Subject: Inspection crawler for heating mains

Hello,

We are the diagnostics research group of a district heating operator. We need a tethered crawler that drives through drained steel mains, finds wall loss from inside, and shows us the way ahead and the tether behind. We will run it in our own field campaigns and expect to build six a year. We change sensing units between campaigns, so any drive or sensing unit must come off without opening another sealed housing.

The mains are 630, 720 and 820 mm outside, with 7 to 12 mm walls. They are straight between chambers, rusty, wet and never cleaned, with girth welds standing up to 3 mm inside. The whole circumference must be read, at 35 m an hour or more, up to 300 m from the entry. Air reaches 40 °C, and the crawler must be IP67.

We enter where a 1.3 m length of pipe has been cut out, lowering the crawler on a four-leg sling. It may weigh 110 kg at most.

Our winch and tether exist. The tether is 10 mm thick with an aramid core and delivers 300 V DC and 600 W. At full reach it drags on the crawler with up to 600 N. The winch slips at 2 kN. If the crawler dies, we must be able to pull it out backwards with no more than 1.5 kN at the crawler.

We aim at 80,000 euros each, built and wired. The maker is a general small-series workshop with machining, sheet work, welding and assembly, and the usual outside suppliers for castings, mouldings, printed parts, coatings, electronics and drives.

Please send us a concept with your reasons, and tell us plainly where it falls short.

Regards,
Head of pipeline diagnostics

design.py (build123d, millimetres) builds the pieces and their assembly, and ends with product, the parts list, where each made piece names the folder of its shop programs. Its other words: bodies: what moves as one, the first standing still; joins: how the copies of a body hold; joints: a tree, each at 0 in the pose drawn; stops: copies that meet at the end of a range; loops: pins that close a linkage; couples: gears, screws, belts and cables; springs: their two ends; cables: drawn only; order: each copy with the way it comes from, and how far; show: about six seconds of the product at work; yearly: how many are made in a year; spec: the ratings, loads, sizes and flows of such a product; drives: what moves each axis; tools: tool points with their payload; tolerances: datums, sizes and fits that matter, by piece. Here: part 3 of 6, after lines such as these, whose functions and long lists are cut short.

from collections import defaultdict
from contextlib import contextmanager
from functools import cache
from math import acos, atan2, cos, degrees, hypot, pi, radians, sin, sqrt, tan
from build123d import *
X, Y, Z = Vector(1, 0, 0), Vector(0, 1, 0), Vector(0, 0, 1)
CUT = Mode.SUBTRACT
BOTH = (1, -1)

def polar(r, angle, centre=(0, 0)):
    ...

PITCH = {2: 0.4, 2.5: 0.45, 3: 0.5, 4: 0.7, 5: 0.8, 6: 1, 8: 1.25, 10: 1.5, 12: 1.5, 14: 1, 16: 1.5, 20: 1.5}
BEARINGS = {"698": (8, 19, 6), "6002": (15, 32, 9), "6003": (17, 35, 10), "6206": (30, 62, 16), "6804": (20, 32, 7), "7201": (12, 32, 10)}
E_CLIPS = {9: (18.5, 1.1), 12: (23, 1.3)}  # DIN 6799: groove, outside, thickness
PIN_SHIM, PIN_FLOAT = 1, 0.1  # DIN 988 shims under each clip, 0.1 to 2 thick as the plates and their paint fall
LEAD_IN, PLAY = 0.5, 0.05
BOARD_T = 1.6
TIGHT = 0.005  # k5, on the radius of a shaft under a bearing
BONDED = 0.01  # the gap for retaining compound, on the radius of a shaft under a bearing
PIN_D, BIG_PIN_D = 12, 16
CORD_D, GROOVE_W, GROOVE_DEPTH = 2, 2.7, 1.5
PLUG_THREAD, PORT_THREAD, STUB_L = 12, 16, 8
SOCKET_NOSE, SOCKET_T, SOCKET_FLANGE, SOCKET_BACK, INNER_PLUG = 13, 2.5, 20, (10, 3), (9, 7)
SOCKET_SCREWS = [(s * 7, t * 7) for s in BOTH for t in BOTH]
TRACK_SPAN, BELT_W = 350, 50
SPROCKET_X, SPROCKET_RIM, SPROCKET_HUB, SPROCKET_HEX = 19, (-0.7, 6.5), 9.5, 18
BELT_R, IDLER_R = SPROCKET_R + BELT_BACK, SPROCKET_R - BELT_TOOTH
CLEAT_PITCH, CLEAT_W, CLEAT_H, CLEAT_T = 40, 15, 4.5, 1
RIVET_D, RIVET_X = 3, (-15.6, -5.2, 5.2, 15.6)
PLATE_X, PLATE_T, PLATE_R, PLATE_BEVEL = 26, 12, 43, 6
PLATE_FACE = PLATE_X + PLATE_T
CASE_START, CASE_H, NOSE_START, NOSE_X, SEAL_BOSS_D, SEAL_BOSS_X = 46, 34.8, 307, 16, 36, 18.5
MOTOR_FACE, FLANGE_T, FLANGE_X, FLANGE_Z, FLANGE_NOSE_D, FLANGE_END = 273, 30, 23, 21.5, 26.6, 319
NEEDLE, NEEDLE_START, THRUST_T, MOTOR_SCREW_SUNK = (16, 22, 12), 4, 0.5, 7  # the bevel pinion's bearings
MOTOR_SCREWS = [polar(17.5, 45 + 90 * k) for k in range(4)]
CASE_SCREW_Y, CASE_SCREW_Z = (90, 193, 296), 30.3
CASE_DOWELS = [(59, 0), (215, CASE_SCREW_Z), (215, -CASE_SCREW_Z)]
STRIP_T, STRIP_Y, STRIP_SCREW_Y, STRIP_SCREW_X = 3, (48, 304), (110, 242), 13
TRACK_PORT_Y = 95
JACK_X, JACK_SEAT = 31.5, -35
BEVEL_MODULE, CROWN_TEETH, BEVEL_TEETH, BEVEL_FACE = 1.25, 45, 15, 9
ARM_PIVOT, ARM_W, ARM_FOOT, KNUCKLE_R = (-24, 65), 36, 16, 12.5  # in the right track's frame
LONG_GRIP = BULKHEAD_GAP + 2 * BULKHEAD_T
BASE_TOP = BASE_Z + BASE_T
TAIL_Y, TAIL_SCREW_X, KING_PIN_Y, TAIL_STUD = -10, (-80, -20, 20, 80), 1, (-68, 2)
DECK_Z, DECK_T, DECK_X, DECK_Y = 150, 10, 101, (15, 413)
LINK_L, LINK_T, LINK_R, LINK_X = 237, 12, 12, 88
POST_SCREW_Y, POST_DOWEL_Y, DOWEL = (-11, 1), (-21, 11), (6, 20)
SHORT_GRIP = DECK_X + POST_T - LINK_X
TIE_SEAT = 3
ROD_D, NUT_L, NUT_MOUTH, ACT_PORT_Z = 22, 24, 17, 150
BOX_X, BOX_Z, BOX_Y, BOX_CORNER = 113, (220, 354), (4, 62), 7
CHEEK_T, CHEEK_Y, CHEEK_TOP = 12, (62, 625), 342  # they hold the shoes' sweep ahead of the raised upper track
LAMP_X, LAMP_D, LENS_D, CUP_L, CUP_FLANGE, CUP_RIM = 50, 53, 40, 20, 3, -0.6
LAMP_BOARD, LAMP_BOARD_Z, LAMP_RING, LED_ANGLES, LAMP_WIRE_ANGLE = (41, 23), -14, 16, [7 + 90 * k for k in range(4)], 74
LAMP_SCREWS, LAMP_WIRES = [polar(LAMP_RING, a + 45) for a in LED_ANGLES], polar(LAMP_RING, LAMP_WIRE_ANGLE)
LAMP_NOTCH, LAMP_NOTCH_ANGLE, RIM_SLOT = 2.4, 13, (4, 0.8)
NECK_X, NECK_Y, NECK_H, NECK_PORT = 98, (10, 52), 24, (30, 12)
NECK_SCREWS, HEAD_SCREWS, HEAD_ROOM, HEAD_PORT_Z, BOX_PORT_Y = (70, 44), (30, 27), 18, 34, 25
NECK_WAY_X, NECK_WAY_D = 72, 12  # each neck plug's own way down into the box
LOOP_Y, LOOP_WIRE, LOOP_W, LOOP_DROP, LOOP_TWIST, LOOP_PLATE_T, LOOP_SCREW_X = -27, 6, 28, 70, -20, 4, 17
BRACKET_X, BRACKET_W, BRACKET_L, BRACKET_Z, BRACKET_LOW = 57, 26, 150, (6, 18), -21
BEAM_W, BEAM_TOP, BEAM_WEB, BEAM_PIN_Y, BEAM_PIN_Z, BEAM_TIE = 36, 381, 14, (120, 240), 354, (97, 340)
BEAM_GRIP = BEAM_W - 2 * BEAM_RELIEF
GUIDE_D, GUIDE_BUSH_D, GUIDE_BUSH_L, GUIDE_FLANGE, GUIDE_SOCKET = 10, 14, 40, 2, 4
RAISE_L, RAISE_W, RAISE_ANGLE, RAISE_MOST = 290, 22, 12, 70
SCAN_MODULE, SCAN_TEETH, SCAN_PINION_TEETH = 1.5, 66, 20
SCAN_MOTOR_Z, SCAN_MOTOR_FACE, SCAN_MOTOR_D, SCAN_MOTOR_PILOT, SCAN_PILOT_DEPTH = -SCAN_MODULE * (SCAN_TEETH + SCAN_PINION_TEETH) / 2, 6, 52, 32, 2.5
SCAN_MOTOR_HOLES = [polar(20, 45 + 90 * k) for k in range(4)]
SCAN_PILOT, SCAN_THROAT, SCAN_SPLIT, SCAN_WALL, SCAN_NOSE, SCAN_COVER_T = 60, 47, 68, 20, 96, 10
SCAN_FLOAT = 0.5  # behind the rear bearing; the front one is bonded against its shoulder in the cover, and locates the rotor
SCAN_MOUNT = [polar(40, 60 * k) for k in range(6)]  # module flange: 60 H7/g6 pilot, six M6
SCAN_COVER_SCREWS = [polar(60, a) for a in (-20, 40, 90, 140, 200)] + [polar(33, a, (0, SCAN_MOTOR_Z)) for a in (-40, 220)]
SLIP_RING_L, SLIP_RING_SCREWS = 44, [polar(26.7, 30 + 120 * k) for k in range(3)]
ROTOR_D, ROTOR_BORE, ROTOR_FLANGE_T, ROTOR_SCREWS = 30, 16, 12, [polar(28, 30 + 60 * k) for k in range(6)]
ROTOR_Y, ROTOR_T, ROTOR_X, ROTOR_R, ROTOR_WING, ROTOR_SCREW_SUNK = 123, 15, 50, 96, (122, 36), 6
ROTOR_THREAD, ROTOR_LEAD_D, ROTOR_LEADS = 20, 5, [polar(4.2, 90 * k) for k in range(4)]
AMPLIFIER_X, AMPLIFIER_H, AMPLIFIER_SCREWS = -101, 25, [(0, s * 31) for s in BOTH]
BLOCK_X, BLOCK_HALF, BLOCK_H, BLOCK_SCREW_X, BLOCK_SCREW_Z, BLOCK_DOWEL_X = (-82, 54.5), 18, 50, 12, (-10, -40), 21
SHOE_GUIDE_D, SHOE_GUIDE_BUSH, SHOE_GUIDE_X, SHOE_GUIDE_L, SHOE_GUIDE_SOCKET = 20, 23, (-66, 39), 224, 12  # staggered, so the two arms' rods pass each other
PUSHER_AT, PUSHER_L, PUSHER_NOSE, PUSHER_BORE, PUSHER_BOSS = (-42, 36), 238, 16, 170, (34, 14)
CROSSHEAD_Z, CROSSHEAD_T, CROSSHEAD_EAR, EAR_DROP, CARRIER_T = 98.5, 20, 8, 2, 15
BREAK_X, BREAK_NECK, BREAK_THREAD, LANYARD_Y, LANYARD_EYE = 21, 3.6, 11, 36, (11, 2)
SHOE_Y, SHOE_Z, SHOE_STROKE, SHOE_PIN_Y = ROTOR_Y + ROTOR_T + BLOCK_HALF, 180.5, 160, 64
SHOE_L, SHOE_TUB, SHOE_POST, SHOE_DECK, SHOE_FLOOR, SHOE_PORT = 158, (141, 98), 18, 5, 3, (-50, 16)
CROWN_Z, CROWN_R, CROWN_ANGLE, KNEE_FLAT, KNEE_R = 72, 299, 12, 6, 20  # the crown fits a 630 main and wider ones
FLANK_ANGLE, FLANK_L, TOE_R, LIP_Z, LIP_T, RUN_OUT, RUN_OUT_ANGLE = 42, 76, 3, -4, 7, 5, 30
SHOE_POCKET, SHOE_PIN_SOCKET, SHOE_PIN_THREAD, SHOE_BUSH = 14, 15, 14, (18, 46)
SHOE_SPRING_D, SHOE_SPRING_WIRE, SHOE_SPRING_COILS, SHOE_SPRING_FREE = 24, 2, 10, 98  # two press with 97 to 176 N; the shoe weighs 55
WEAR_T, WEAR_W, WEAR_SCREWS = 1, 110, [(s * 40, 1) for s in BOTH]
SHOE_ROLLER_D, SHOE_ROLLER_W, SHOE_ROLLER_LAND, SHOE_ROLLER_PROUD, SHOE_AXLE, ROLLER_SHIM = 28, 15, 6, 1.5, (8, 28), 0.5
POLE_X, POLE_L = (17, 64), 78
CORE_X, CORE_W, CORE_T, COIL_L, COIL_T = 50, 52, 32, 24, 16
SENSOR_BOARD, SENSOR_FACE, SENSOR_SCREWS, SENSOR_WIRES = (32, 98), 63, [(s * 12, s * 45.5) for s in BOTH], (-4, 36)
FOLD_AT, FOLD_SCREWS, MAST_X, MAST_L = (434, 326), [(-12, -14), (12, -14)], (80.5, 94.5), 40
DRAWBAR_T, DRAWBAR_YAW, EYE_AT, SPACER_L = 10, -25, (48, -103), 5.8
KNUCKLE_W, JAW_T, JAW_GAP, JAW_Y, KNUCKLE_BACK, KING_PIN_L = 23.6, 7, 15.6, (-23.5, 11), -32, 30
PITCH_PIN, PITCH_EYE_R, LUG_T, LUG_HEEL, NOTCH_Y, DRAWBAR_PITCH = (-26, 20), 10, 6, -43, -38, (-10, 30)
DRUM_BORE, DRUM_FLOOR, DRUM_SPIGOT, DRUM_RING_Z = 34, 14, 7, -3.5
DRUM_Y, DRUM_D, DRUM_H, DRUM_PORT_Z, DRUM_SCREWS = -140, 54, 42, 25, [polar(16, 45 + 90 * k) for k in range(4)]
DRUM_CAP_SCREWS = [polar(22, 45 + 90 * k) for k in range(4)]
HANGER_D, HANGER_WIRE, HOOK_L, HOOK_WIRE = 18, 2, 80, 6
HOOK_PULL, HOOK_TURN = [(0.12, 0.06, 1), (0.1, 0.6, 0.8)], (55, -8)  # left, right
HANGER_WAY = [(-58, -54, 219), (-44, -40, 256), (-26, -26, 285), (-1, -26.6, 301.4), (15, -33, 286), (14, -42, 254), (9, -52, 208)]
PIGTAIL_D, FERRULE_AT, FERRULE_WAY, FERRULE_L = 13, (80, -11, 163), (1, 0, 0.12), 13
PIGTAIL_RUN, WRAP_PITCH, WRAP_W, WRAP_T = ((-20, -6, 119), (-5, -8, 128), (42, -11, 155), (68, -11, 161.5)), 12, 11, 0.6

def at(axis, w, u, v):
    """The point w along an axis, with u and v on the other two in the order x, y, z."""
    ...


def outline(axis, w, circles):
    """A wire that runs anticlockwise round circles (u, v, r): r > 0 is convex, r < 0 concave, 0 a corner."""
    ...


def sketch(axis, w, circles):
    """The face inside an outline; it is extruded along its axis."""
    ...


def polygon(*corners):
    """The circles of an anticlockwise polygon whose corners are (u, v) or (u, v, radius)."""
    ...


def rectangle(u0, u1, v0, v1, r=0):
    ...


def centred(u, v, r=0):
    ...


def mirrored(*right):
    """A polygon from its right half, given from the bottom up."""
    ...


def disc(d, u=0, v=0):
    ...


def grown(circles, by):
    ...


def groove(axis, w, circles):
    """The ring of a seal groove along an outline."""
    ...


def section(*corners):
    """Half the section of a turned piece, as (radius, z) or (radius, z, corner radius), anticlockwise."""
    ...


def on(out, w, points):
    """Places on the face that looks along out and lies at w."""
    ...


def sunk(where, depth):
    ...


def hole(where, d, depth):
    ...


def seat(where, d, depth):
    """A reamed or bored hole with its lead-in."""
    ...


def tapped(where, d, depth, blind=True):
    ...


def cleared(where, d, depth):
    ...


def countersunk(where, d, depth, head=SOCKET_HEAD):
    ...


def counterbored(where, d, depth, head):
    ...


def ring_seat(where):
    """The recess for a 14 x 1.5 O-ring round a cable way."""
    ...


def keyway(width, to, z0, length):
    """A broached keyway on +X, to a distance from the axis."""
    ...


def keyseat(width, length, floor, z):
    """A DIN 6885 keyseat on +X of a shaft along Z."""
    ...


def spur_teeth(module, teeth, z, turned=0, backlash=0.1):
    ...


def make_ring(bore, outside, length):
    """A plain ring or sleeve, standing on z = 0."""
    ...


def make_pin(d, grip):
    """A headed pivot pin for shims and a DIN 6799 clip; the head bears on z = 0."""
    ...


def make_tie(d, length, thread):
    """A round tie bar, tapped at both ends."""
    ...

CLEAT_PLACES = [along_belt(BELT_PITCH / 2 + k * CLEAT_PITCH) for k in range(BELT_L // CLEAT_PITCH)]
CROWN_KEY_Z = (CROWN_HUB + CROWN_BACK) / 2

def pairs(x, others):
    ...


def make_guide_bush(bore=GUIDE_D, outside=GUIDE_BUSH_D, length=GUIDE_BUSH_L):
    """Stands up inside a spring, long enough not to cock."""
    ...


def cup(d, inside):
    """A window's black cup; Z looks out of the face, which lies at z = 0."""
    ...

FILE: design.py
@cache
def make_lens_cup():
    with BuildPart() as lens:
        cup(LENS_D, [(16.5, -4.6), (16.5, -7), (13, -7), (13, -10), (8, -10)])
    return lens.part


@cache
def make_window(d):
    return make_ring(0, d, 3)


@cache
def make_lamp_board():
    with BuildPart() as board:
        extrude(sketch(Z, 0, disc(LAMP_BOARD[0])), BOARD_T)
        hole(on(Z, BOARD_T, [(0, 0)]), LAMP_BOARD[1], BOARD_T)
        hole(on(Z, BOARD_T, LAMP_SCREWS), 2.2, BOARD_T)
        notch = rectangle(LAMP_BOARD[0] / 2 - LAMP_NOTCH, LAMP_BOARD[0], -LAMP_NOTCH / 2, LAMP_NOTCH / 2, 0.8)
        for angle in [a + 45 + s * LAMP_NOTCH_ANGLE for a in LED_ANGLES for s in BOTH]:
            extrude(Rot(0, 0, angle) * sketch(Z, 0, notch), BOARD_T, mode=CUT)
    return board.part


@cache
def make_spot_lamp():
    """A power LED under its collimator."""
    with BuildPart() as spot:
        revolve(section((0, 0), (11, 0), (11, 8), (9.5, 8), (4, 5), (3, 5), (3, 7, 1.5), (0, 7.5)), Axis.Z)
    return spot.part


@cache
def make_camera_module():
    """Screws into the lens cup by its M16 barrel, up to z = 0."""
    with BuildPart() as camera:
        revolve(section((0, -22), (12, -22), (13, -21), (13, 0), (8, 0), (8, 13), (6.5, 13), (4, 11.5), (3, 11.5), (2, 12.3), (0, 12.6)), Axis.Z)
    return camera.part


@cache
def make_neck():
    """Carries the head on the main box, whose top lies at z = 0, and leads its wires down."""
    rear, front = NECK_Y
    with BuildPart() as neck:
        extrude(sketch(Y, rear, mirrored((NECK_X, 0), (NECK_X, NECK_H, 2), (50, NECK_H, 10), (36, 46, 4))), front - rear)
        for side in BOTH:
            socket = on(X * side, NECK_X * side, [NECK_PORT])
            tapped(socket, PORT_THREAD, 11)
            hole(socket, PORT_THREAD - PITCH[PORT_THREAD], NECK_X - NECK_WAY_X + 6)
        down, head, ways = on(-Z, 0, [(0, BOX_PORT_Y)]), on(-Y, rear, [(0, HEAD_PORT_Z)]), on(-Z, 0, pairs(NECK_WAY_X, [BOX_PORT_Y]))
        ring_seat(down + head + ways)
        hole(down, 10, HEAD_PORT_Z + 5)
        hole(head, 10, BOX_PORT_Y - rear)
        hole(ways, NECK_WAY_D, NECK_PORT[1] + 6)
        counterbored(on(Z, NECK_H, pairs(NECK_SCREWS[0], NECK_SCREWS[1:])), 5, NECK_H, 7)
        cleared(on(Y, front, pairs(HEAD_SCREWS[0], HEAD_SCREWS[1:])), 5, front - rear)
    return neck.part


LOOP_LEGS = [polar(s * LOOP_W / 2, 90 + LOOP_TWIST) for s in BOTH]


@cache
def make_loop_plate():
    with BuildPart() as plate:
        extrude(sketch(Z, 0, centred(25, 21, 4)), LOOP_PLATE_T)
        hole(on(-Z, 0, LOOP_LEGS), LOOP_WIRE + 0.2, LOOP_PLATE_T)
        cleared(on(-Z, 0, pairs(LOOP_SCREW_X, [0])), 4, LOOP_PLATE_T)
    return plate.part


@cache
def make_loop():
    """Hangs from z = 0, in the plane x = 0."""
    r = LOOP_W / 2
    with BuildPart() as loop:
        with BuildLine(Plane.YZ) as path:
            Line((-r, 0), (-r, r - LOOP_DROP))
            ThreePointArc((-r, r - LOOP_DROP), (0, -LOOP_DROP), (r, r - LOOP_DROP))
            Line((r, r - LOOP_DROP), (r, 0))
        sweep(sketch(Z, 0, disc(LOOP_WIRE, 0, -r)), path.line)
    return loop.part

# ---------------------------------------------------------------- scanner; Y runs along its axis from the front wall
SCAN_ROOM = [(0, 0, 52.5), (0, SCAN_MOTOR_Z, 25.5)]
SCAN_OUTLINE = grown(SCAN_ROOM, 12)
SCAN_SEAL = grown(SCAN_ROOM, 2.6)
SCAN_BEARINGS = (SCAN_WALL - BEARINGS["6206"][2], SCAN_SPLIT)
PINION_BEARINGS = (SCAN_WALL - BEARINGS["6804"][2], SCAN_SPLIT - 3)
SCAN_TEETH_Y, SCAN_GEAR_END = (SCAN_WALL + 6, SCAN_WALL + 26), SCAN_WALL + 30
SCAN_KEY_Y = (SCAN_WALL + SCAN_GEAR_END) / 2
SCAN_MOTOR_SCREWS = [(u, SCAN_MOTOR_Z + v) for u, v in SCAN_MOTOR_HOLES]
SCAN_SHOULDER = SCAN_BEARINGS[1] + BEARINGS["6206"][2]
GEAR_KEYWAY, PINION_BORE, PINION_KEYWAY = (8, 18.3), 12, (4, 7.8)


@cache
def make_scanner_housing():
    axis, motor = [(0, 0)], [(0, SCAN_MOTOR_Z)]
    with BuildPart() as housing:
        extrude(sketch(Y, 0, SCAN_OUTLINE), SCAN_SPLIT)
        extrude(sketch(Y, 0, disc(SCAN_PILOT - 0.03)), -CHEEK_T)
        chamfer(housing.faces().sort_by(Axis.Y)[0].edges(), LEAD_IN)
        extrude(sketch(Y, SCAN_WALL, SCAN_ROOM), SCAN_SPLIT, mode=CUT)
        extrude(groove(Y, SCAN_SPLIT, SCAN_SEAL), -GROOVE_DEPTH, mode=CUT)
        seat(on(Y, SCAN_WALL, axis), BEARINGS["6206"][1], BEARINGS["6206"][2] + SCAN_FLOAT)
        hole(on(-Y, -CHEEK_T, axis), SCAN_THROAT, CHEEK_T + SCAN_WALL)
        hole(on(-Y, 0, motor), SCAN_MOTOR_D + 0.4, SCAN_MOTOR_FACE)
        hole(on(-Y, SCAN_MOTOR_FACE, motor), SCAN_MOTOR_PILOT, SCAN_PILOT_DEPTH)
        hole(on(Y, SCAN_WALL, motor), 28, SCAN_WALL)
        seat(on(Y, SCAN_WALL, motor), *BEARINGS["6804"][1:])
        cleared(on(Y, SCAN_WALL, SCAN_MOTOR_SCREWS), 5, SCAN_WALL)
        tapped(on(-Y, 0, SCAN_MOUNT), 6, 14.5)
        tapped(on(-Y, -CHEEK_T, SLIP_RING_SCREWS), 3, 6.5)
        tapped(on(Y, SCAN_SPLIT, SCAN_COVER_SCREWS), 4, 8)
    return housing.part


@cache
def make_scanner_cover():
    axis, motor, spigot = [(0, 0)], [(0, SCAN_MOTOR_Z)], PINION_BEARINGS[1]
    with BuildPart() as cover:
        extrude(sketch(Y, SCAN_SPLIT, SCAN_OUTLINE), SCAN_COVER_T)
        extrude(sketch(Y, SCAN_SPLIT, grown(SCAN_ROOM, -PLAY)), spigot - SCAN_SPLIT)
        chamfer(cover.faces().sort_by(Axis.Y)[0].edges(), LEAD_IN)
        extrude(sketch(Y, SCAN_SPLIT, disc(78)), SCAN_NOSE - SCAN_SPLIT)
        seat(on(-Y, spigot, axis), BEARINGS["6206"][1], SCAN_SHOULDER - spigot)
        hole(on(-Y, spigot, axis), 43, SCAN_NOSE - spigot)
        seat(on(-Y, spigot, motor), *BEARINGS["6804"][1:])
        hole(on(-Y, spigot, motor), 28, BEARINGS["6804"][2] + 1)
        seat(on(Y, SCAN_NOSE, axis), 47, 7)  # lip seal 35 x 47 x 7
        cleared(on(Y, SCAN_SPLIT + SCAN_COVER_T, SCAN_COVER_SCREWS), 4, SCAN_COVER_T)
    return cover.part


@cache
def make_rotor_shaft():
    """Hollow for the shoes' wires; M30 x 1.5 at its tail, M20 x 1.5 in its nose. As a shoe breaks away in an 820 main it bears 200 MPa, and each bearing 7.6 of its 11.2 kN."""
    tail, flange, nose, r, bore = -5, ROTOR_Y - ROTOR_FLANGE_T, ROTOR_Y + 5, ROTOR_D / 2, ROTOR_BORE / 2
    with BuildPart() as shaft:
        revolve(section((bore, tail), (r - 1, tail), (r, tail + 1), (r, SCAN_BEARINGS[0] + 1), (r + TIGHT, SCAN_BEARINGS[0] + 2), (r + TIGHT, SCAN_SHOULDER), (17, SCAN_SHOULDER), (17.5, SCAN_SHOULDER + 1.5),
                        (17.5, flange), (37, flange), (37, ROTOR_Y), (r - 0.02, ROTOR_Y), (r - 0.02, nose - LEAD_IN), (r - LEAD_IN, nose), (bore, nose)), Axis.Z)
        tapped(on(Z, nose, [(0, 0)]), ROTOR_THREAD, 11)
        tapped(on(Z, ROTOR_Y, [(v, u) for u, v in ROTOR_SCREWS]), 8, ROTOR_FLANGE_T, blind=False)
        keyseat(8, 28, r - 4, SCAN_KEY_Y)
    return shaft.part


@cache
def make_rotor_gear():
    """Tempered to 320 HB; its flanks bear 800 MPa at the rated torque, against 1030 for a million turns."""
    (start, end), width = SCAN_TEETH_Y, SCAN_GEAR_END - SCAN_WALL
    with BuildPart() as gear:
        extrude(spur_teeth(SCAN_MODULE, SCAN_TEETH, start - SCAN_WALL), end - start)
        extrude(sketch(Z, 0, disc(42)), width)
        seat(on(Z, width, [(0, 0)]), ROTOR_D, width)
        keyway(*GEAR_KEYWAY, 0, width)
    return gear.part


@cache
def make_scanner_pinion():
    """Is bonded in two bearings, so the gearhead gives it torque only; z = 0 is the front wall."""
    (rear, front), (bore, _, width), (start, end) = PINION_BEARINGS, BEARINGS["6804"], SCAN_TEETH_Y
    r, shoulder, tip = bore / 2 - BONDED, 11.5, front + width
    with BuildPart() as pinion:
        revolve(section((0, rear), (r - LEAD_IN, rear), (r, rear + LEAD_IN), (r, rear + width), (shoulder, rear + width), (shoulder, front - 0.3),
                        (r, front - 0.3), (r, tip - LEAD_IN), (r - LEAD_IN, tip), (0, tip)), Axis.Z)
        extrude(spur_teeth(SCAN_MODULE, SCAN_PINION_TEETH, start - 0.5, 180 / SCAN_PINION_TEETH), end - start + 1)
        seat(on(-Z, rear, [(0, 0)]), PINION_BORE, tip - rear)
        keyway(*PINION_KEYWAY, rear, tip - rear)
    return pinion.part


@cache
def make_slip_ring():
    spigot, bore = SCAN_THROAT / 2 - PLAY, ROTOR_BORE / 2
    with BuildPart() as ring:
        revolve(section((0, -SLIP_RING_L), (18, -SLIP_RING_L), (20, 2 - SLIP_RING_L), (20, -3), (29.5, -3), (29.5, 0), (spigot, 0), (spigot, 3), (bore, 3), (bore, -24), (0, -24)), Axis.Z)
        cleared(on(-Z, -3, SLIP_RING_SCREWS), 3, 3)
    return ring.part


SLIP_RING_NOSE = 20


@cache
def make_slip_ring_rotor():
    """The shoes' four leads are potted in its nose."""
    with BuildPart() as rotor:
        extrude(sketch(Z, SLIP_RING_NOSE, disc(ROTOR_BORE - 2 * PLAY)), -SLIP_RING_NOSE - 23.9)
    return rotor.part


BLOCK_SCREWS, BLOCK_DOWELS = pairs(BLOCK_SCREW_X, BLOCK_SCREW_Z), pairs(BLOCK_DOWEL_X, [-BLOCK_H / 2])
SHOE_GUIDES, PASSING_ROD = [(x, 0) for x in SHOE_GUIDE_X], [(-SHOE_GUIDE_X[1], 0)]
PUSHER_Z, CARRIER_Z = ROTOR_R + PUSHER_BOSS[1] - PUSHER_NOSE, CROSSHEAD_Z + CROSSHEAD_T


@cache
def make_rotor_beam():
    """Carries the guide blocks on its ends, and cools the amplifiers on its wings. It bears 120 MPa as a shoe breaks away."""
    wing, half = ROTOR_WING
    with BuildPart() as beam:
        extrude(sketch(Y, 0, mirrored((ROTOR_X, -ROTOR_R, 4), (ROTOR_X, -half, 8), (wing, -half, 4), (wing, half, 4), (ROTOR_X, half, 8), (ROTOR_X, ROTOR_R, 4))), ROTOR_T)
        for side in BOTH:
            tapped(on(Y, ROTOR_T, [(x, side * (ROTOR_R + z)) for x, z in BLOCK_SCREWS]), 8, ROTOR_T, blind=False)
            seat(on(Y, ROTOR_T, [(x, side * (ROTOR_R + z)) for x, z in BLOCK_DOWELS]), DOWEL[0], ROTOR_T)
            tapped(on(Y, ROTOR_T, [(side * AMPLIFIER_X, z) for _, z in AMPLIFIER_SCREWS]), 4, 9)
        seat(on(-Y, 0, [(0, 0)]), ROTOR_D, ROTOR_T)
        counterbored(on(Y, ROTOR_T, ROTOR_SCREWS), 8, ROTOR_T, ROTOR_SCREW_SUNK)
    return beam.part


def arm_outline():
    """Of a guide block and its crosshead: a bar across the rods, with an ear for the actuator."""
    (left, right), (x, y), ear, r = BLOCK_X, PUSHER_AT, PUSHER_BOSS[0] / 2, 10
    inside = BLOCK_HALF - r
    return [(left + r, -inside, r), (right - r, -inside, r), (right - r, inside, r), (x + ear + 8.2, BLOCK_HALF + 8.2, -8.2), (x, y, ear), (left + r, inside, r)]


@cache
def make_guide_block():
    """Holds a shoe's actuator and guides its two rods; a rod of the other arm passes through it. Its top lies at z = 0."""
    d, boss = PUSHER_BOSS
    with BuildPart() as block:
        extrude(sketch(Z, -BLOCK_H, arm_outline()), BLOCK_H)
        extrude(sketch(Z, 0, disc(d, *PUSHER_AT)), boss)
        extrude(sketch(Z, -BLOCK_H, rectangle(*BLOCK_X, BLOCK_HALF, 60)), BLOCK_H - PUSHER_NOSE, mode=CUT)
        for side in BOTH:
            seat(on(Z * side, (side - 1) * BLOCK_H / 2, SHOE_GUIDES), SHOE_GUIDE_BUSH, BLOCK_H / 2)
        hole(on(Z, 0, PASSING_ROD), SHOE_GUIDE_D + 2, BLOCK_H)
        hole(on(-Z, -PUSHER_NOSE, [PUSHER_AT]), 29, boss)
        tapped(on(Z, boss, [PUSHER_AT]), 20, PUSHER_NOSE, blind=False)
        cleared(on(Y, BLOCK_HALF, BLOCK_SCREWS), 8, 2 * BLOCK_HALF)
        hole(on(Y, BLOCK_HALF, BLOCK_DOWELS), DOWEL[0], 2 * BLOCK_HALF)
    return block.part


@cache
def make_pusher():
    """The shoe actuator's tube, screwed in up to z = 0 by its M20 x 1.5 nose."""
    with BuildPart() as tube:
        revolve(section((0, -PUSHER_L), (12, -PUSHER_L), (14, 2 - PUSHER_L), (14, 0), (10, 0), (10, PUSHER_NOSE), (6, PUSHER_NOSE), (6, -PUSHER_BORE), (0, -PUSHER_BORE)), Axis.Z)
    return tube.part


@cache
def make_pusher_rod():
    length = CARRIER_Z - CROSSHEAD_EAR - PUSHER_Z + PUSHER_BORE - 0.1
    with BuildPart() as rod:
        extrude(sketch(Z, -length, disc(12 - PLAY)), length)
        hole(on(Z, 0, [(0, 0)]), 6, 14)
    return rod.part


@cache
def make_amplifier():
    """A potted current amplifier, on its base at z = 0."""
    with BuildPart() as amplifier:
        extrude(sketch(Z, 0, centred(20, ROTOR_WING[1], 4)), 3)
        extrude(sketch(Z, 3, centred(20, 26, 2)), AMPLIFIER_H - 3)
        cleared(on(Z, 3, AMPLIFIER_SCREWS), 4, 3)
    return amplifier.part


SHOE_PINS, BREAK_BOLTS = [(0, s * SHOE_PIN_Y) for s in BOTH], pairs(BREAK_X, [0])
SHOE_SPRING_L = SHOE_Z + SHOE_POCKET - CARRIER_Z - CARRIER_T
SENSOR_BOARD_Z, SHOE_AXLE_Z = SENSOR_FACE - BOARD_T, CROWN_Z + WEAR_T + SHOE_ROLLER_PROUD - SHOE_ROLLER_D / 2
COIL_Z = SHOE_FLOOR + CORE_T + 1
POLE_Z = COIL_Z + COIL_L
CROWN = (0, CROWN_Z - CROWN_R)
KNEE = polar(KNEE_FLAT, -CROWN_ANGLE, polar(CROWN_R - KNEE_R, 90 - CROWN_ANGLE, CROWN))
TOE = polar(FLANK_L, -FLANK_ANGLE, polar(KNEE_R - TOE_R, 90 - FLANK_ANGLE, KNEE))


@cache
def make_crosshead():
    """Its ear lies a little low, so the carrier bears on the bar alone."""
    with BuildPart() as head:
        extrude(sketch(Z, 0, arm_outline()), CROSSHEAD_T)
        for z, depth in ((0, CROSSHEAD_T - CROSSHEAD_EAR), (CROSSHEAD_T, -EAR_DROP)):
            extrude(sketch(Z, z, rectangle(*BLOCK_X, BLOCK_HALF, 60)), depth, mode=CUT)
        countersunk(on(Z, CROSSHEAD_T, SHOE_GUIDES), 8, CROSSHEAD_T)
        countersunk(on(Z, CROSSHEAD_T - EAR_DROP, [PUSHER_AT]), 6, CROSSHEAD_EAR)
        seat(on(-Z, 0, SHOE_GUIDES), SHOE_GUIDE_D, SHOE_GUIDE_SOCKET)
        hole(on(-Z, 0, PASSING_ROD), SHOE_GUIDE_D + 2, CROSSHEAD_T)
        tapped(on(Z, CROSSHEAD_T, BREAK_BOLTS), 6, BREAK_THREAD + 2)
        tapped(on(Y, BLOCK_HALF, [(0, CROSSHEAD_T / 2)]), 5, 12)
    return head.part


@cache
def make_shoe_carrier():
    """Lies across the crosshead, held by the break bolts, and carries the shoe's bushes and springs."""
    with BuildPart() as carrier:
        extrude(sketch(Z, 0, [(-BREAK_X, 0, 8), (0, -SHOE_PIN_Y, 15), (BREAK_X, 0, 8), (0, SHOE_PIN_Y, 15)]), CARRIER_T)
        seat(on(-Z, 0, SHOE_PINS), SHOE_BUSH[0], CARRIER_T)
        cleared(on(Z, CARRIER_T, BREAK_BOLTS), 6, CARRIER_T)
        tapped(on(Z, CARRIER_T, [(0, LANYARD_Y)]), 5, CARRIER_T, blind=False)
    return carrier.part


@cache
def make_break_bolt():
    """Its neck parts at 4 kN; it is tightened to 2 N m, and its head bears on z = 0.

    A shoe that catches along the pipe pries its carrier over the crosshead's edge, on levers of 121 and 18 mm. Both bolts break at 1.2 kN,
    short of the tracks' 1.5 kN, and the shoe comes out of the main on its lanyard."""
    r, neck, end = BREAK_NECK / 2, 1 - CARRIER_T, -CARRIER_T - BREAK_THREAD
    with BuildPart() as bolt:
        revolve(section((0, end), (2.3, end), (3, end + 0.7), (3, neck), (r, neck), (r, neck + 4), (3, neck + 4), (3, 0), (5, 0), (5, 3.5), (4.5, 4), (0, 4)), Axis.Z)
        extrude(sketch(Z, 4, centred(6, 0.8)), -1.6, mode=CUT)
    return bolt.part


@cache
def make_shoe_pin():
    """Screws home in its socket by an M8 end, from z = 0; its head bears under the shoe's bush. It bears 300 MPa as the shoe breaks away."""
    r, head, end = (PIN_D - PLAY) / 2, CARRIER_Z - GUIDE_FLANGE - SHOE_Z - SHOE_POCKET - SHOE_PIN_SOCKET, SHOE_PIN_THREAD
    with BuildPart() as pin:
        revolve(section((0, head - 6), (7.5, head - 6), (8, head - 5.5), (8, head), (r, head), (r, -LEAD_IN), (r - LEAD_IN, 0), (3.1, 0), (3.1, 2), (4, 2), (4, end - 0.9), (3.1, end), (0, end)), Axis.Z)
        hole(on(X, 8, [(0, head - 3)]), 3, 16)  # for a tommy bar
    return pin.part


@cache
def make_shoe_spring():
    return make_ring(SHOE_SPRING_D - 2 * SHOE_SPRING_WIRE, SHOE_SPRING_D, SHOE_SPRING_L)


def hull(by, foot):
    """The shoe's section from lip to lip, grown by so much and closed at z = foot."""
    right = [(TOE[0] + TOE_R + by, foot, 0), (*TOE, TOE_R + by), (*KNEE, KNEE_R + by)]
    return [*right, (*CROWN, CROWN_R + by), *[(-u, v, r) for u, v, r in reversed(right)]]


@cache
def make_shoe():
    """A boat that houses the magnetiser and its Hall sensors; the tub's underside lies at z = 0.

    Sprung out by its whole float in a branch, it still has its toes 5 mm inside the 630 main's wall, and the flanks meet the edge at 30 degrees or less.
    The run-outs at its ends take 3 mm girth beads (GOST 20295). The resin that fills and seals the tub is left out"""
    (tub_x, tub_y), end, lip, r, below = (size / 2 for size in SHOE_TUB), SHOE_L / 2, TOE[0] + TOE_R - LIP_T, 8.2, LIP_Z - 10
    under_flank = lambda x: (x, KNEE[1] + (KNEE_R - SHOE_DECK) / cos(radians(FLANK_ANGLE)) - (x - KNEE[0]) * tan(radians(FLANK_ANGLE)), r)
    wing = polygon((tub_x, below), (lip, below), under_flank(lip), under_flank(tub_x))
    bay = [(SHOE_POST, below, 0), *wing[1:3], (*KNEE, KNEE_R - SHOE_DECK), (SHOE_POST + r, CROWN_Z - SHOE_DECK - r - 1, r)]
    with BuildPart() as shoe:
        extrude(sketch(Y, 0, hull(0, below)), end - RUN_OUT, both=True)
        for side in BOTH:
            extrude(Rot(0, 0, 90 - 90 * side) * sketch(Y, end - RUN_OUT, hull(0, below)), RUN_OUT, taper=RUN_OUT_ANGLE)
        extrude(sketch(Z, LIP_Z, centred(2 * lip, SHOE_L)), below, mode=CUT)
        extrude(sketch(Z, 0, centred(lip, SHOE_L)), below, mode=CUT)
        for turn in (Rot(0, 0, 0), Rot(0, 0, 180)):
            extrude(turn * sketch(Y, 0, wing), end, both=True, mode=CUT)
            for side in BOTH:
                extrude(turn * sketch(Y, side * tub_y, bay), side * end, mode=CUT)
        extrude(sketch(Z, SHOE_FLOOR, centred(CORE_X + COIL_T + 0.5, CORE_W / 2 + COIL_T + 0.5, r)), CROWN_Z, mode=CUT)
        extrude(sketch(Z, SENSOR_BOARD_Z, centred(SENSOR_BOARD[0] / 2 + 0.5, SENSOR_BOARD[1] / 2 + 0.5, 3.2)), CROWN_Z, mode=CUT)
        tapped(on(Z, SENSOR_BOARD_Z, SENSOR_SCREWS), 2.5, 5.5)
        for side in BOTH:
            well = centred(SHOE_ROLLER_D / 2 + 1, SHOE_ROLLER_W / 2 + ROLLER_SHIM + PLAY, 3.2)
            extrude(Pos(0, side * SHOE_PIN_Y) * sketch(Z, SHOE_AXLE_Z - SHOE_ROLLER_D / 2 - 1, well), CROWN_Z, mode=CUT)
            seat(on(Y * side, side * end, [(0, SHOE_AXLE_Z)]), *SHOE_AXLE)
            tapped(on(X * side, side * (lip + LIP_T), WEAR_SCREWS), 3, LIP_T, blind=False)
        pins = on(-Z, 0, SHOE_PINS)
        hole(pins, SHOE_SPRING_D + 1, SHOE_POCKET)
        seat(sunk(pins, SHOE_POCKET), PIN_D, SHOE_PIN_SOCKET)
        tapped(sunk(pins, SHOE_POCKET + SHOE_PIN_SOCKET), 8, 20, blind=False)
        tapped(on(Y, tub_y, [SHOE_PORT]), PLUG_THREAD, STUB_L, blind=False)
    return shoe.part


@cache
def make_wear_plate():
    """A renewable, hard-chromed, non-magnetic sole, screwed on over the potted shoe. The rollers hold it off the wall, so only weld beads and branch edges rub it."""
    with BuildPart() as plate:
        extrude(sketch(Y, 0, hull(WEAR_T, LIP_Z)), WEAR_W / 2, both=True)
        extrude(sketch(Y, 0, hull(0, LIP_Z)), WEAR_W / 2, both=True, mode=CUT)
        for side in BOTH:
            cleared(on(X * side, side * (TOE[0] + TOE_R + WEAR_T), WEAR_SCREWS), 3, WEAR_T)
    return plate.part


@cache
def make_shoe_roller():
    """Hardened; a pair carries the magnet's pull of 0.8 kN, and its cones climb girth beads."""
    (_, outside, width), r, half, land = BEARINGS["698"], SHOE_ROLLER_D / 2, SHOE_ROLLER_W / 2, SHOE_ROLLER_LAND / 2
    edge = r - (half - land) * tan(radians(RUN_OUT_ANGLE))
    with BuildPart() as roller:
        revolve(section((8, -half), (edge, -half), (r, -land), (r, land), (edge, half), (8, half)), Axis.Z)
        for side in BOTH:
            seat(on(Z * side, half * side, [(0, 0)]), outside, width)
    return roller.part


@cache
def make_pole_shoe():
    """Spreads a leg's flux well beyond the Hall rows; its face follows the crown."""
    with BuildPart() as pole:
        extrude(sketch(Y, 0, rectangle(*POLE_X, POLE_Z, CROWN_Z)), POLE_L / 2, both=True)
        extrude(sketch(Y, 0, disc(2 * CROWN_R, *CROWN)), POLE_L, both=True, mode=Mode.INTERSECT)
    return pole.part


@cache
def make_yoke():
    """A cut C core under the pole shoes. 2800 ampere-turns drive 2.7 milliweber, 1.6 T, through it and over two 2.5 mm gaps: 1.5 T in a 7 mm wall under every Hall sensor."""
    inside = CORE_X - CORE_T
    with BuildPart() as yoke:
        extrude(sketch(Y, -CORE_W / 2, mirrored((CORE_X, SHOE_FLOOR, CORE_T + 1), (CORE_X, POLE_Z), (inside, POLE_Z), (inside, SHOE_FLOOR + CORE_T, 1))), CORE_W)
    return yoke.part


@cache
def make_coil():
    """Wound from foil, which spares the Hall board beside it the heat of round wire. One slides on each leg; the two in series take 8 A and, cold, 52 W."""
    with BuildPart() as coil:
        extrude(sketch(Z, 0, centred(CORE_T / 2 + COIL_T, CORE_W / 2 + COIL_T, COIL_T)), COIL_L)
        extrude(sketch(Z, 0, centred(CORE_T / 2 + PLAY, CORE_W / 2 + PLAY)), COIL_L, mode=CUT)
    return coil.part


# ---------------------------------------------------------------- forward camera, folded; from its pivot
@cache
def make_fold_drive():
    """A sealed worm gearmotor, against the cheek at x = 0."""
    with BuildPart() as drive:
        extrude(sketch(X, 0, rectangle(-18, 18, -20, 16, 4)), 28)
        extrude(sketch(Z, -20, disc(25, 14, 0)), -48)
        hole(on(-X, 0, [(0, 0)]), 8 + PLAY, 22)
        hole(on(-X, 0, FOLD_SCREWS), 4, 10)
    return drive.part


@cache
def make_fold_shaft():
    with BuildPart() as shaft:
        extrude(sketch(X, MAST_X[0] - BOX_X, disc(8)), BOX_X - MAST_X[0] + 21.9)
        extrude(sketch(Z, 3, rectangle(MAST_X[0] - BOX_X, MAST_X[1] - BOX_X + 2, -5, 5)), 2, mode=CUT)
    return shaft.part


@cache
def make_camera_mast():
    t = MAST_X[1] - MAST_X[0]
    with BuildPart() as mast:
        pad = MAST_L - 7
        extrude(sketch(X, 0, [(0, 0, 10), (pad - 3.2, -11.2, -3.2), (pad, -20, 0), (MAST_L, -20, 0), (MAST_L, 20, 0), (pad, 20, 0), (pad - 3.2, 11.2, -3.2)]), t)
        seat(on(X, t, [(0, 0)]), 8, t)
        tapped(on(Z, 10, [(t / 2, 0)]), 4, 10, blind=False)
        cleared(on(Y, MAST_L, [(t / 2, s * 15.5) for s in BOTH]), 3, 7)
    return mast.part


@cache
def make_forward_camera():
    """A sealed bullet camera with a lamp ring; its pad lies at y = -15 and it looks along -Z."""
    with BuildPart() as camera:
        revolve(section((0, -25), (10, -25), (10, -28), (12, -28), (13, -27), (13, 24), (9, 28), (4, 28), (4, 34), (0, 34)), Axis.Z)
        extrude(sketch(Y, -15, centred(6, 20, 2)), 6)
        hole(on(-Y, -15, [(0, s * 15.5) for s in BOTH]), 3, 7)
    return camera.part


# ---------------------------------------------------------------- tether end; from the king pin
LUG_X = BEAM_W / 2 - LUG_T


@cache
def make_knuckle():
    """A clevis that swings on the tail bar, with the eye that the drawbar pitches on.."""
    (throat, nose), under, (eye_y, eye_z), r = JAW_Y, -JAW_GAP - JAW_T, PITCH_PIN, 3.2
    with BuildPart() as knuckle:
        extrude(sketch(X, -KNUCKLE_W / 2, [(KNUCKLE_BACK + r, under + r, r), (nose, under, 0), (nose, -JAW_GAP, 0), (throat + r, r - JAW_GAP, -r), (throat + r, -r, -r), (nose, 0, 0), (nose, JAW_T, 0),
                                           (eye_y + PITCH_EYE_R + r, JAW_T + r, -r), (eye_y, eye_z, PITCH_EYE_R), (KNUCKLE_BACK - 6, 6, -6)]), KNUCKLE_W)
        seat(on(X, KNUCKLE_W / 2, [PITCH_PIN]), PIN_D, KNUCKLE_W)
        seat(on(Z, JAW_T, [(0, 0)]), PIN_D, JAW_T - under)
    return knuckle.part


@cache
def make_drawbar_lug():
    """Welded on the drawbar, each side of the knuckle.."""
    with BuildPart() as lug:
        extrude(sketch(X, 0, [(LUG_HEEL, DRAWBAR_T, 0), (*PITCH_PIN, PITCH_EYE_R), (LUG_HEEL + 3, DRAWBAR_T + 5, 3)]), LUG_T)
        seat(on(X, LUG_T, [PITCH_PIN]), PIN_D, LUG_T)
    return lug.part


@cache
def make_drawbar():
    eye_x, eye_y = EYE_AT
    with BuildPart() as bar:
        extrude(sketch(Z, 0, mirrored((LUG_X, NOTCH_Y, 1), (LUG_X, PITCH_PIN[0]), (22, PITCH_PIN[0], 4), (36, -34, 4), (54, -64, 4), (eye_x + 11, eye_y - 6, 10), (26, DRUM_Y - 26, 14))), DRAWBAR_T)
        extrude(sketch(Z, 0, mirrored((36, -108, 4), (36, -88, 6), (43, -67, 4), (30, -46, 4))), DRAWBAR_T, mode=CUT)
        tapped(on(Z, DRAWBAR_T, pairs(eye_x, [eye_y])), 8, DRAWBAR_T, blind=False)
        countersunk(on(-Z, 0, [(u, DRUM_Y + v) for u, v in DRUM_SCREWS]), 5, DRAWBAR_T)
    return bar.part


@cache
def make_tether_drum():
    """The tether's aramid strands are potted in it, and its earth core is screwed to the floor."""
    r, bore = DRUM_D / 2, DRUM_BORE / 2
    with BuildPart() as drum:
        revolve(section((0, 0), (r - 1, 0), (r, 1), (r, DRUM_H), (bore + 0.8, DRUM_H), (bore, DRUM_H - 1.4), (bore, DRUM_FLOOR), (0, DRUM_FLOOR)), Axis.Z)
        tapped(on(Z, DRUM_FLOOR, [(0, 0)]), 3, 5)
        tapped(on(Z, DRUM_H, DRUM_CAP_SCREWS), 3, 6)
        tapped(on(-Z, 0, DRUM_SCREWS), 5, 8)
        for side in BOTH:
            hole(on(Y * side, r * side, [(0, DRUM_PORT_Z - 3)]), 23, 3)
            tapped(on(Y * side, (r - 3) * side, [(0, DRUM_PORT_Z - 3)]), PORT_THREAD, 12, blind=False)
    return drum.part


@cache
def make_drum_cap():
    """Its spigot carries a 30 x 2 O-ring."""
    r, spigot, root = DRUM_D / 2, DRUM_BORE / 2 - PLAY, DRUM_BORE / 2 - 1.6
    low, high = (DRUM_RING_Z + s * GROOVE_W / 2 for s in (-1, 1))
    with BuildPart() as cap:
        revolve(section((0, -DRUM_SPIGOT), (spigot - LEAD_IN, -DRUM_SPIGOT), (spigot, LEAD_IN - DRUM_SPIGOT), (spigot, low), (root, low), (root, high), (spigot, high),
                        (spigot, 0), (r, 0), (r, 4), (r - 1, 5), (0, 5)), Axis.Z)
        countersunk(on(Z, 5, DRUM_CAP_SCREWS), 3, 5)
    return cap.part


@cache
def make_tether_plug():
    """A straight plug on its M16 socket, along Z."""
    with BuildPart() as plug:
        revolve(section((0, -8), (8, -8), (8, 0), (11.3, 0), (11.3, 5), (15, 6), (15, 20), (13, 22), (13, 48), (15, 49), (15, 61), (13, 62), (8, 62), (8, 66), (0, 66)), Axis.Z)
    return plug.part


EYE_RING_Z, EYE_RING_R, EYE_WIRE = 18, 14, 8


@cache
def make_eye_bolt():
    """DIN 580 M8; its ring lies in the plane x = 0."""
    with BuildPart() as bolt:
        revolve(section((0, -15), (4, -15), (4, 0), (10, 0), (10, 4), (7, 7), (0, 7)), Axis.Z)
        with Locations(Pos(0, 0, EYE_RING_Z) * Rot(0, 90, 0)):
            Torus(EYE_RING_R, EYE_WIRE / 2)
        extrude(sketch(Z, 0, rectangle(-12, 12, -12, 12)) - sketch(Z, 0, disc(8)), -2, mode=CUT)
    return bolt.part


@cache
def make_snap_hook():
    """Hangs along Z in the plane y = 0; the wire of its wide end passes through the origin."""
    span = HOOK_L - HOOK_WIRE
    path = outline(Y, 0, [(0, 14, 14), (0, span - 9, 9)])
    with BuildPart() as hook:
        sweep(Face(Wire.make_circle(HOOK_WIRE / 2, Plane(path @ 0, z_dir=path % 0))), path)
        with Locations(Pos(10.2, 0, span - 24) * Rot(90, 0, 0)):
            Cylinder(1.5, HOOK_WIRE + 1.6)  # the gate's rivet
        gate = path.edges().filter_by(GeomType.LINE).sort_by(Axis.X)[-1]
        with Locations(*[Plane(gate @ t, z_dir=gate % t).location for t in (0.1, 0.9)]):
            Torus(HOOK_WIRE / 2, 0.4, mode=CUT)  # its seams
    return hook.part


DRAWBAR = Pos(0, KING_PIN_Y, BASE_TOP + 0.05) * Rot(0, 0, DRAWBAR_YAW)
EYE_SEATS = [(DRAWBAR * Pos(s * EYE_AT[0], EYE_AT[1], DRAWBAR_T + SPACER_L)).position for s in (-1, 1)]


def hook_plane(k):
    pull, across = Vector(HOOK_PULL[k]).normalized(), Vector(*polar(1, HOOK_TURN[k]))
    through = EYE_SEATS[k] + Z * EYE_RING_Z + pull * (EYE_RING_R - (EYE_WIRE + HOOK_WIRE) / 2 - 1)
    return Plane(through, x_dir=across - pull * across.dot(pull), z_dir=pull)


@cache
def make_hanger_spring():
    """Close wound, doubled through the loop, with a turned-up eye on each snap hook."""
    r, steps, ends = (HANGER_D - HANGER_WIRE) / 2, 8, []
    for k in (0, 1):
        hook = hook_plane(k)
        ends.append((hook, hook.origin + hook.z_dir * (HOOK_L - HOOK_WIRE + r - (HOOK_WIRE + HANGER_WIRE) / 2 - 0.3)))
    way = Edge.make_spline([ends[0][1] + ends[0][0].z_dir * 12, *HANGER_WAY, ends[1][1] + ends[1][0].z_dir * 12], [ends[0][0].z_dir, -ends[1][0].z_dir])
    points, s, turn, length, side = [], 0, 0, way.length, ends[0][0].y_dir
    while s < length:
        along = way % (s / length)
        side = (side - along * side.dot(along)).normalized()
        points.append(way @ (s / length) + (side * cos(turn) + along.cross(side) * sin(turn)) * r)
        bend = (way % min((s + 2) / length, 1) - way % max((s - 2) / length, 0)).length / 4
        s, turn = s + 1.06 * HANGER_WIRE / max(1 - r * bend, 0.3) / steps, turn + 2 * pi / steps
    for (hook, centre), join in zip(ends, (0, -1)):
        hand = 1 if (points[join] - centre).dot(hook.y_dir) > 0 else -1
        eye = [centre + (hook.z_dir * cos(a) - hook.y_dir * hand * sin(a)) * r for a in (radians(45 * k) for k in range(8))]
        points = eye[::-1] + points if join == 0 else points + eye
    coil = Edge.make_spline(points)
    turns = [coil.trim(k / 80, (k + 1) / 80) for k in range(80)]
    with BuildPart() as spring:
        sweep(Face(Wire.make_circle(HANGER_WIRE / 2, Plane(coil @ 0, z_dir=coil % 0))), Wire(turns))
    return spring.part


@cache
def make_spiral_wrap(run):
    """A band wound round the pigtail, along a run of it."""
    path, r, per_turn = Edge.make_spline([Vector(p) for p in run]), PIGTAIL_D / 2, 12
    stations = range(int(per_turn * (path.length - WRAP_W) / WRAP_PITCH))

    def wound(k, radius, ahead):
        t = (WRAP_PITCH * k / per_turn + ahead) / path.length
        return Plane(path @ t, x_dir=Z.cross(path % t), z_dir=path % t).from_local_coords(polar(radius, 360 * k / per_turn))
    rails = [Edge.make_spline([wound(k, *corner) for k in stations], parameters=list(stations)) for corner in ((r, 0), (r + WRAP_T, 0), (r + WRAP_T, WRAP_W), (r, WRAP_W))]
    sides = [Face.make_surface_from_curves(rails[k - 1], rails[k]) for k in range(4)]
    ends = [Face.make_surface_from_curves(*(Edge.make_line(rails[a] @ t, rails[b] @ t) for a, b in ((0, 1), (3, 2)))) for t in (0, 1)]
    with BuildPart() as wrap:
        add(Solid(Shell(sides + ends)))
    return wrap.part


# ---------------------------------------------------------------- pins, ties and sleeves
SLEEVE_START, LINK_OUT = ROD_D / 2 + 0.3, BRACKET_X + RAISE_W / 2
LINK_IN = LINK_OUT - RAISE_W


def make_long_pin():
    return make_pin(PIN_D, LONG_GRIP)


def make_short_pin():
    return make_pin(PIN_D, SHORT_GRIP)


def make_beam_pin():
    return make_pin(PIN_D, BEAM_GRIP)


def make_pitch_pin():
    return make_pin(PIN_D, BEAM_W)


def make_lever_pin():
    """It floats between two bulkheads, which face its ends over the whole spread."""
    r, end = (BIG_PIN_D - PLAY) / 2, ARM_W / 2
    with BuildPart() as pin:
        revolve(section((0, -end), (r - LEAD_IN, -end), (r, LEAD_IN - end), (r, end - LEAD_IN), (r - LEAD_IN, end), (0, end)), Axis.Z)
    return pin.part


def make_cross_shaft():
    return make_pin(BIG_PIN_D, 2 * BOX_X)


def make_lift_tie():
    return make_tie(BIG_PIN_D, 2 * (LINK_X + TIE_SEAT), 8)


def make_crank_tie():
    return make_tie(BIG_PIN_D, 2 * (LINK_IN + TIE_SEAT), 8)


def make_link_tie():
    return make_tie(PIN_D, 2 * LINK_IN, 6)


def make_beam_tie():
    return make_tie(PIN_D, 2 * BRACKET_X - BEAM_W, 6)


def make_shoe_guide_rod():
    return make_tie(SHOE_GUIDE_D, SHOE_GUIDE_L, 8)


def make_shoe_bush():
    return make_guide_bush(PIN_D, *SHOE_BUSH)


def make_lift_sleeve():
    return make_ring(BIG_PIN_D, 20, LINK_X - SLEEVE_START)

def make_crank_sleeve():
    return make_ring(BIG_PIN_D, 20, LINK_IN - SLEEVE_START)


def make_shaft_sleeve():
    return make_ring(BIG_PIN_D, 20, DECK_X - LINK_OUT - 0.4)


def make_rotor_sleeve():
    return make_ring(ROTOR_D, ROTOR_D + 7, SCAN_SPLIT - SCAN_GEAR_END)


def make_spacer():
    return make_ring(8.5, 20, SPACER_L)


# ---------------------------------------------------------------- where each copy goes, and in which order
places, bodies, steps = defaultdict(list), {"chassis": []}, [[]]
joins, joints, loops, couples, drives, springs, stops = [], [], [], [], [], [], []
SCREW_NAMES = {"ISO4762": "Cap screw", "ISO10642": "Countersunk screw", "ISO7380": "Button screw", "ISO2009": "Slotted screw", "ISO7046": "Cross screw", "ISO1207": "Cheese screw"}
CAP, FLAT, BUTTON, SLOTTED, CROSS, CHEESE = SCREW_NAMES
screw_sizes, ports = {}, {}


def xyz(v):
    return [round(c, 3) + 0.0 for c in Vector(v)]


def point(frame, *local):
    return xyz((frame * Pos(*local)).position)


def way(frame, local):
    return xyz((Location((0, 0, 0), frame.orientation) * Pos(local)).position)


def facing(frame, out, w, u=0, v=0, x_dir=None):
    """A place in a frame whose Z points along out."""
    return frame * Plane(at(out, w, u, v), x_dir=x_dir, z_dir=out).location


def copy(piece, body, place):
    places[piece].append(place)
    name = f"{piece}-{len(places[piece])}"
    bodies.setdefault(body, []).append(name)
    return name


def put(piece, body, where, come=Z, travel=40, join=None, **how):
    """Puts copies in, each from the way come in its own frame; join is (the other copy, the kind)."""
    names, batches = [], defaultdict(list)
    for place in where if isinstance(where, list) else [where]:
        names.append(copy(piece, body, place))
        batches[tuple(way(place, come))].append(names[-1])
    for source, batch in batches.items():
        steps[-1].append({"put": batch, **(how or {"from": list(source), "travel": travel})})
    if join:
        joins.extend([name, *join] for name in names)
    return names if isinstance(where, list) else names[0]


def unit(fixed, moving, come=Z, travel=40):
    """The two parts of a bought unit, each (piece, body, place), put in together."""
    names = [copy(*part) for part in (fixed, moving)]
    steps[-1].append({"put": names, "from": way(fixed[2], come), "travel": travel})
    return names


@contextmanager
def group(name, source, travel):
    """What is built aside, then brought in from source."""
    steps.append([])
    yield
    built = steps.pop()
    steps[-1] += [{"group": name, "steps": built}, {"put": ["@" + name], "from": xyz(source), "travel": travel}]


def screws(standard, d, length, body, frame, where, **how):
    name = f"{SCREW_NAMES[standard]} M{d}x{length}"
    screw_sizes[name] = standard, d, length
    return put(name, body, [frame * place for place in where], travel=length + 3, **how)


def bearing(size, place, outer_body, inner_body, come=Z, travel=30):
    return unit((f"Bearing {size} outer", outer_body, place), (f"Bearing {size} inner", inner_body, place), come, travel)


def joint(name, kind, on_body, moves, frame, axis, limits=None, **more):
    joints.append({"name": name, "type": kind, "on": on_body, "moves": moves, "at": point(frame, 0, 0, 0), "axis": way(frame, axis), **({"range": limits} if limits else {}), **more})


def loop(a, b, frame, axis=X):
    loops.append({"between": [a, b], "at": point(frame, 0, 0, 0), "axis": way(frame, axis)})


def pin(piece, d, grip, body, place, cramped=False, **how):
    """A pivot pin whose head bears on place, its shim and its clip. Where the room is cramped, the pin goes through its shim."""
    size, shim_at = 9 if d == PIN_D else 12, place * Pos(0, 0, -grip - PIN_FLOAT - PIN_SHIM)
    if cramped:
        put(f"Shim {d}", body, shim_at, come=-X, travel=20)
    name = put(piece, body, place, travel=grip + 6, **how)
    if not cramped:
        put(f"Shim {d}", body, shim_at, come=-Z, travel=4.5)
    put(f"E-clip {size}", body, shim_at * Pos(0, 0, -PLAY / 2 - E_CLIPS[size][1]), come=-X, travel=14)
    return name


def socket(name, body, place, coding="Module", angled=False):
    """A box's socket, screwed in and wired while the box is open."""
    ports[name] = place, angled, coding, body
    put(f"{coding} socket", body, place, travel=10)


def flange_socket(name, body, place, angled=False, travel=15):
    """A drive's socket. The motor's lead is drawn out through the port and plugged into its back; then it is screwed on without turning."""
    ports[name] = place, angled, "Module", body
    with group(f"{name} socket", way(place, Z), travel):
        shell = put("Flange socket", body, place)
        put("Inner plug", body, place, come=-Z, travel=10, join=(shell, "press"))
    screws(CAP, 2.5, 8, body, place, on(Z, SOCKET_T, SOCKET_SCREWS))


def plug_in(name, travel=10):
    place, angled, coding, body = ports[name]
    put(f"{coding} {'elbow' if angled else 'plug'}", body, place, travel=travel)


def port(name, body, place, angled=False):
    socket(name, body, place, angled=angled)
    plug_in(name)


def dowels(body, side, spots, into):
    """Driven through a post or a cheek once its screws are tight and the holes are reamed together."""
    put("Dowel 6x20", body, [facing(WORLD, X * side, side * (DECK_X + CHEEK_T - DOWEL[1]), *spot) for spot in spots], travel=22, join=(into, "glue"))


def track(name, frame, body, port_side):
    """Builds a track module, which is part of body, with its port on the side port_side."""
    sprocket, idler, motor = f"{name} sprocket", f"{name} idler", f"{name} motor"
    sides = [frame, frame * Rot(0, 180, 0)]
    shaft_at = frame * Pos(0, TRACK_SPAN, 0) * Rot(0, 90, 0)
    motor_at = facing(frame, Y, MOTOR_FACE, x_dir=Z)
    cases = [put("Track case", body, sides[0], come=X)]
    put("Lip seal 20", body, facing(sides[0], X, SEAL_BOSS_X - 4, TRACK_SPAN), travel=12, join=(cases[0], "press"))
    with group(f"{name} shaft", way(frame, -X), 70):
        shaft = put("Drive shaft", sprocket, shaft_at)
        put("Key 6x6x20", sprocket, shaft_at * Pos(6.5, 0, CROWN_KEY_Z), come=X, travel=8)
        crown = put("Crown wheel", sprocket, shaft_at, come=-Z, travel=55, join=(shaft, "glue"))
    with group(f"{name} gearmotor", way(frame, -X), 40):
        flange, nose = put("Motor flange", body, frame * Pos(0, MOTOR_FACE, 0), come=Y), FLANGE_END - MOTOR_FACE
        for z, come in ((NEEDLE_START, -Z), (nose - NEEDLE[2], Z)):
            put("Needle bearing", body, motor_at * Pos(0, 0, z), come=come, travel=20, join=(flange, "press"))
        case, output = unit(("Track gearmotor", body, motor_at), ("Track gearmotor shaft", motor, motor_at), -Z)
        screws(CAP, 4, 30, body, frame, on(Y, MOTOR_FACE + FLANGE_T - MOTOR_SCREW_SUNK, MOTOR_SCREWS))
        put("Thrust washer", body, motor_at * Pos(0, 0, nose), travel=10)
        pinion = put("Bevel pinion", motor, facing(frame, -Y, TRACK_SPAN, x_dir=Z), come=-Z, travel=45, join=(output, "glue"))
    put("Case cord", body, frame, come=-X)
    put("Dowel 6x60", body, [facing(frame, X, -30, y, z) for y, z in CASE_DOWELS], come=-Z, travel=40, join=(cases[0], "glue"))
    cases.append(put("Track case", body, sides[1], come=X, travel=50))
    put("Lip seal 20", body, facing(sides[1], X, SEAL_BOSS_X - 4, TRACK_SPAN), travel=30, join=(cases[1], "press"))
    wheels = put("Sprocket", sprocket, [shaft_at * Rot(90 - 90 * side, 0, 0) * Pos(0, 0, SPROCKET_X) for side in BOTH], travel=25)
    # Each bearing is pressed on while the shaft's other end is bare for the anvil. The outer rings are slip fits, so a plate comes off for a new belt.
    bearings_at = [facing(side, X, SPROCKET_X + SPROCKET_HUB, TRACK_SPAN) for side in sides]
    joins.extend([bearing("6003", place, body, sprocket, travel=15)[1], shaft, "press"] for place in bearings_at)
    for side in sides:
        put("Slide strip", body, side * Pos(0, 0, CASE_H))
        screws(FLAT, 3, 8, body, side, on(Z, CASE_H + STRIP_T, [(s * STRIP_SCREW_X, y) for s, y in zip(BOTH, STRIP_SCREW_Y)]))
    with group(f"{name} belt", way(frame, X), 70):
        belt = put("Track belt", body, frame, come=X)
        for place in CLEAT_PLACES:
            put("Cleat", body, frame * place * Pos(0, 0, BELT_R), travel=10)
            put("Rivet", body, [frame * place * Pos(x, 0, BELT_R + CLEAT_T) for x in RIVET_X], travel=10)
    with group(f"{name} idler", way(frame, X), 80):
        axle_at = frame * Rot(0, 90, 0)
        drum, axle = put("Idler", idler, axle_at), put("Idler axle", body, axle_at, travel=70)
        for side in sides:
            outer, inner = bearing("6002", facing(side, X, BELT_W / 2 - BEARINGS["6002"][2]), idler, body)
            joins.extend([[outer, drum, "glue"], [inner, axle, "press"]])
    for side, sign, bearing_at in zip(sides, BOTH, bearings_at):
        put("Shim 25", body, bearing_at * Pos(0, 0, BEARINGS["6003"][2]), travel=5)
        put("O-ring 14", body, facing(side, X, PLATE_X - 0.6, TRACK_PORT_Y), travel=10)
        put("Side plate", body, side, come=X, travel=25)
        screws(CAP, 4, 45, body, side, on(X, PLATE_FACE - 4, [(y, CASE_SCREW_Z) for y in CASE_SCREW_Y]))
        screws(CAP, 4, 16, body, side, on(X, PLATE_FACE - 4, [(y, -CASE_SCREW_Z) for y in CASE_SCREW_Y]))
        screws(CAP, 4, 40, body, side, on(-Y, JACK_SEAT, [(JACK_X, 0)]))
        if sign != port_side:
            put("Blanking plug", body, facing(side, X, PLATE_FACE, TRACK_PORT_Y), travel=10)
    joint(f"{name} drive", "hinge", body, sprocket, frame * Pos(0, TRACK_SPAN, 0), -X)
    joint(f"{name} idler", "hinge", body, idler, frame, -X)
    joint(f"{name} motor", "hinge", body, motor, motor_at, Z)
    couples.append({"follows": f"{name} motor", "drive": f"{name} drive", "ratio": -CROWN_TEETH / BEVEL_TEETH, "between": [pinion, crown]})
    couples.extend({"follows": f"{name} idler", "drive": f"{name} drive", "between": [drum, wheel], "belt": belt} for wheel in wheels)
    drives.append({"joint": f"{name} drive", "by": [case, output], "rated": 24, "peak": 40, "speed": 144, "brake": True})


actuators = {}
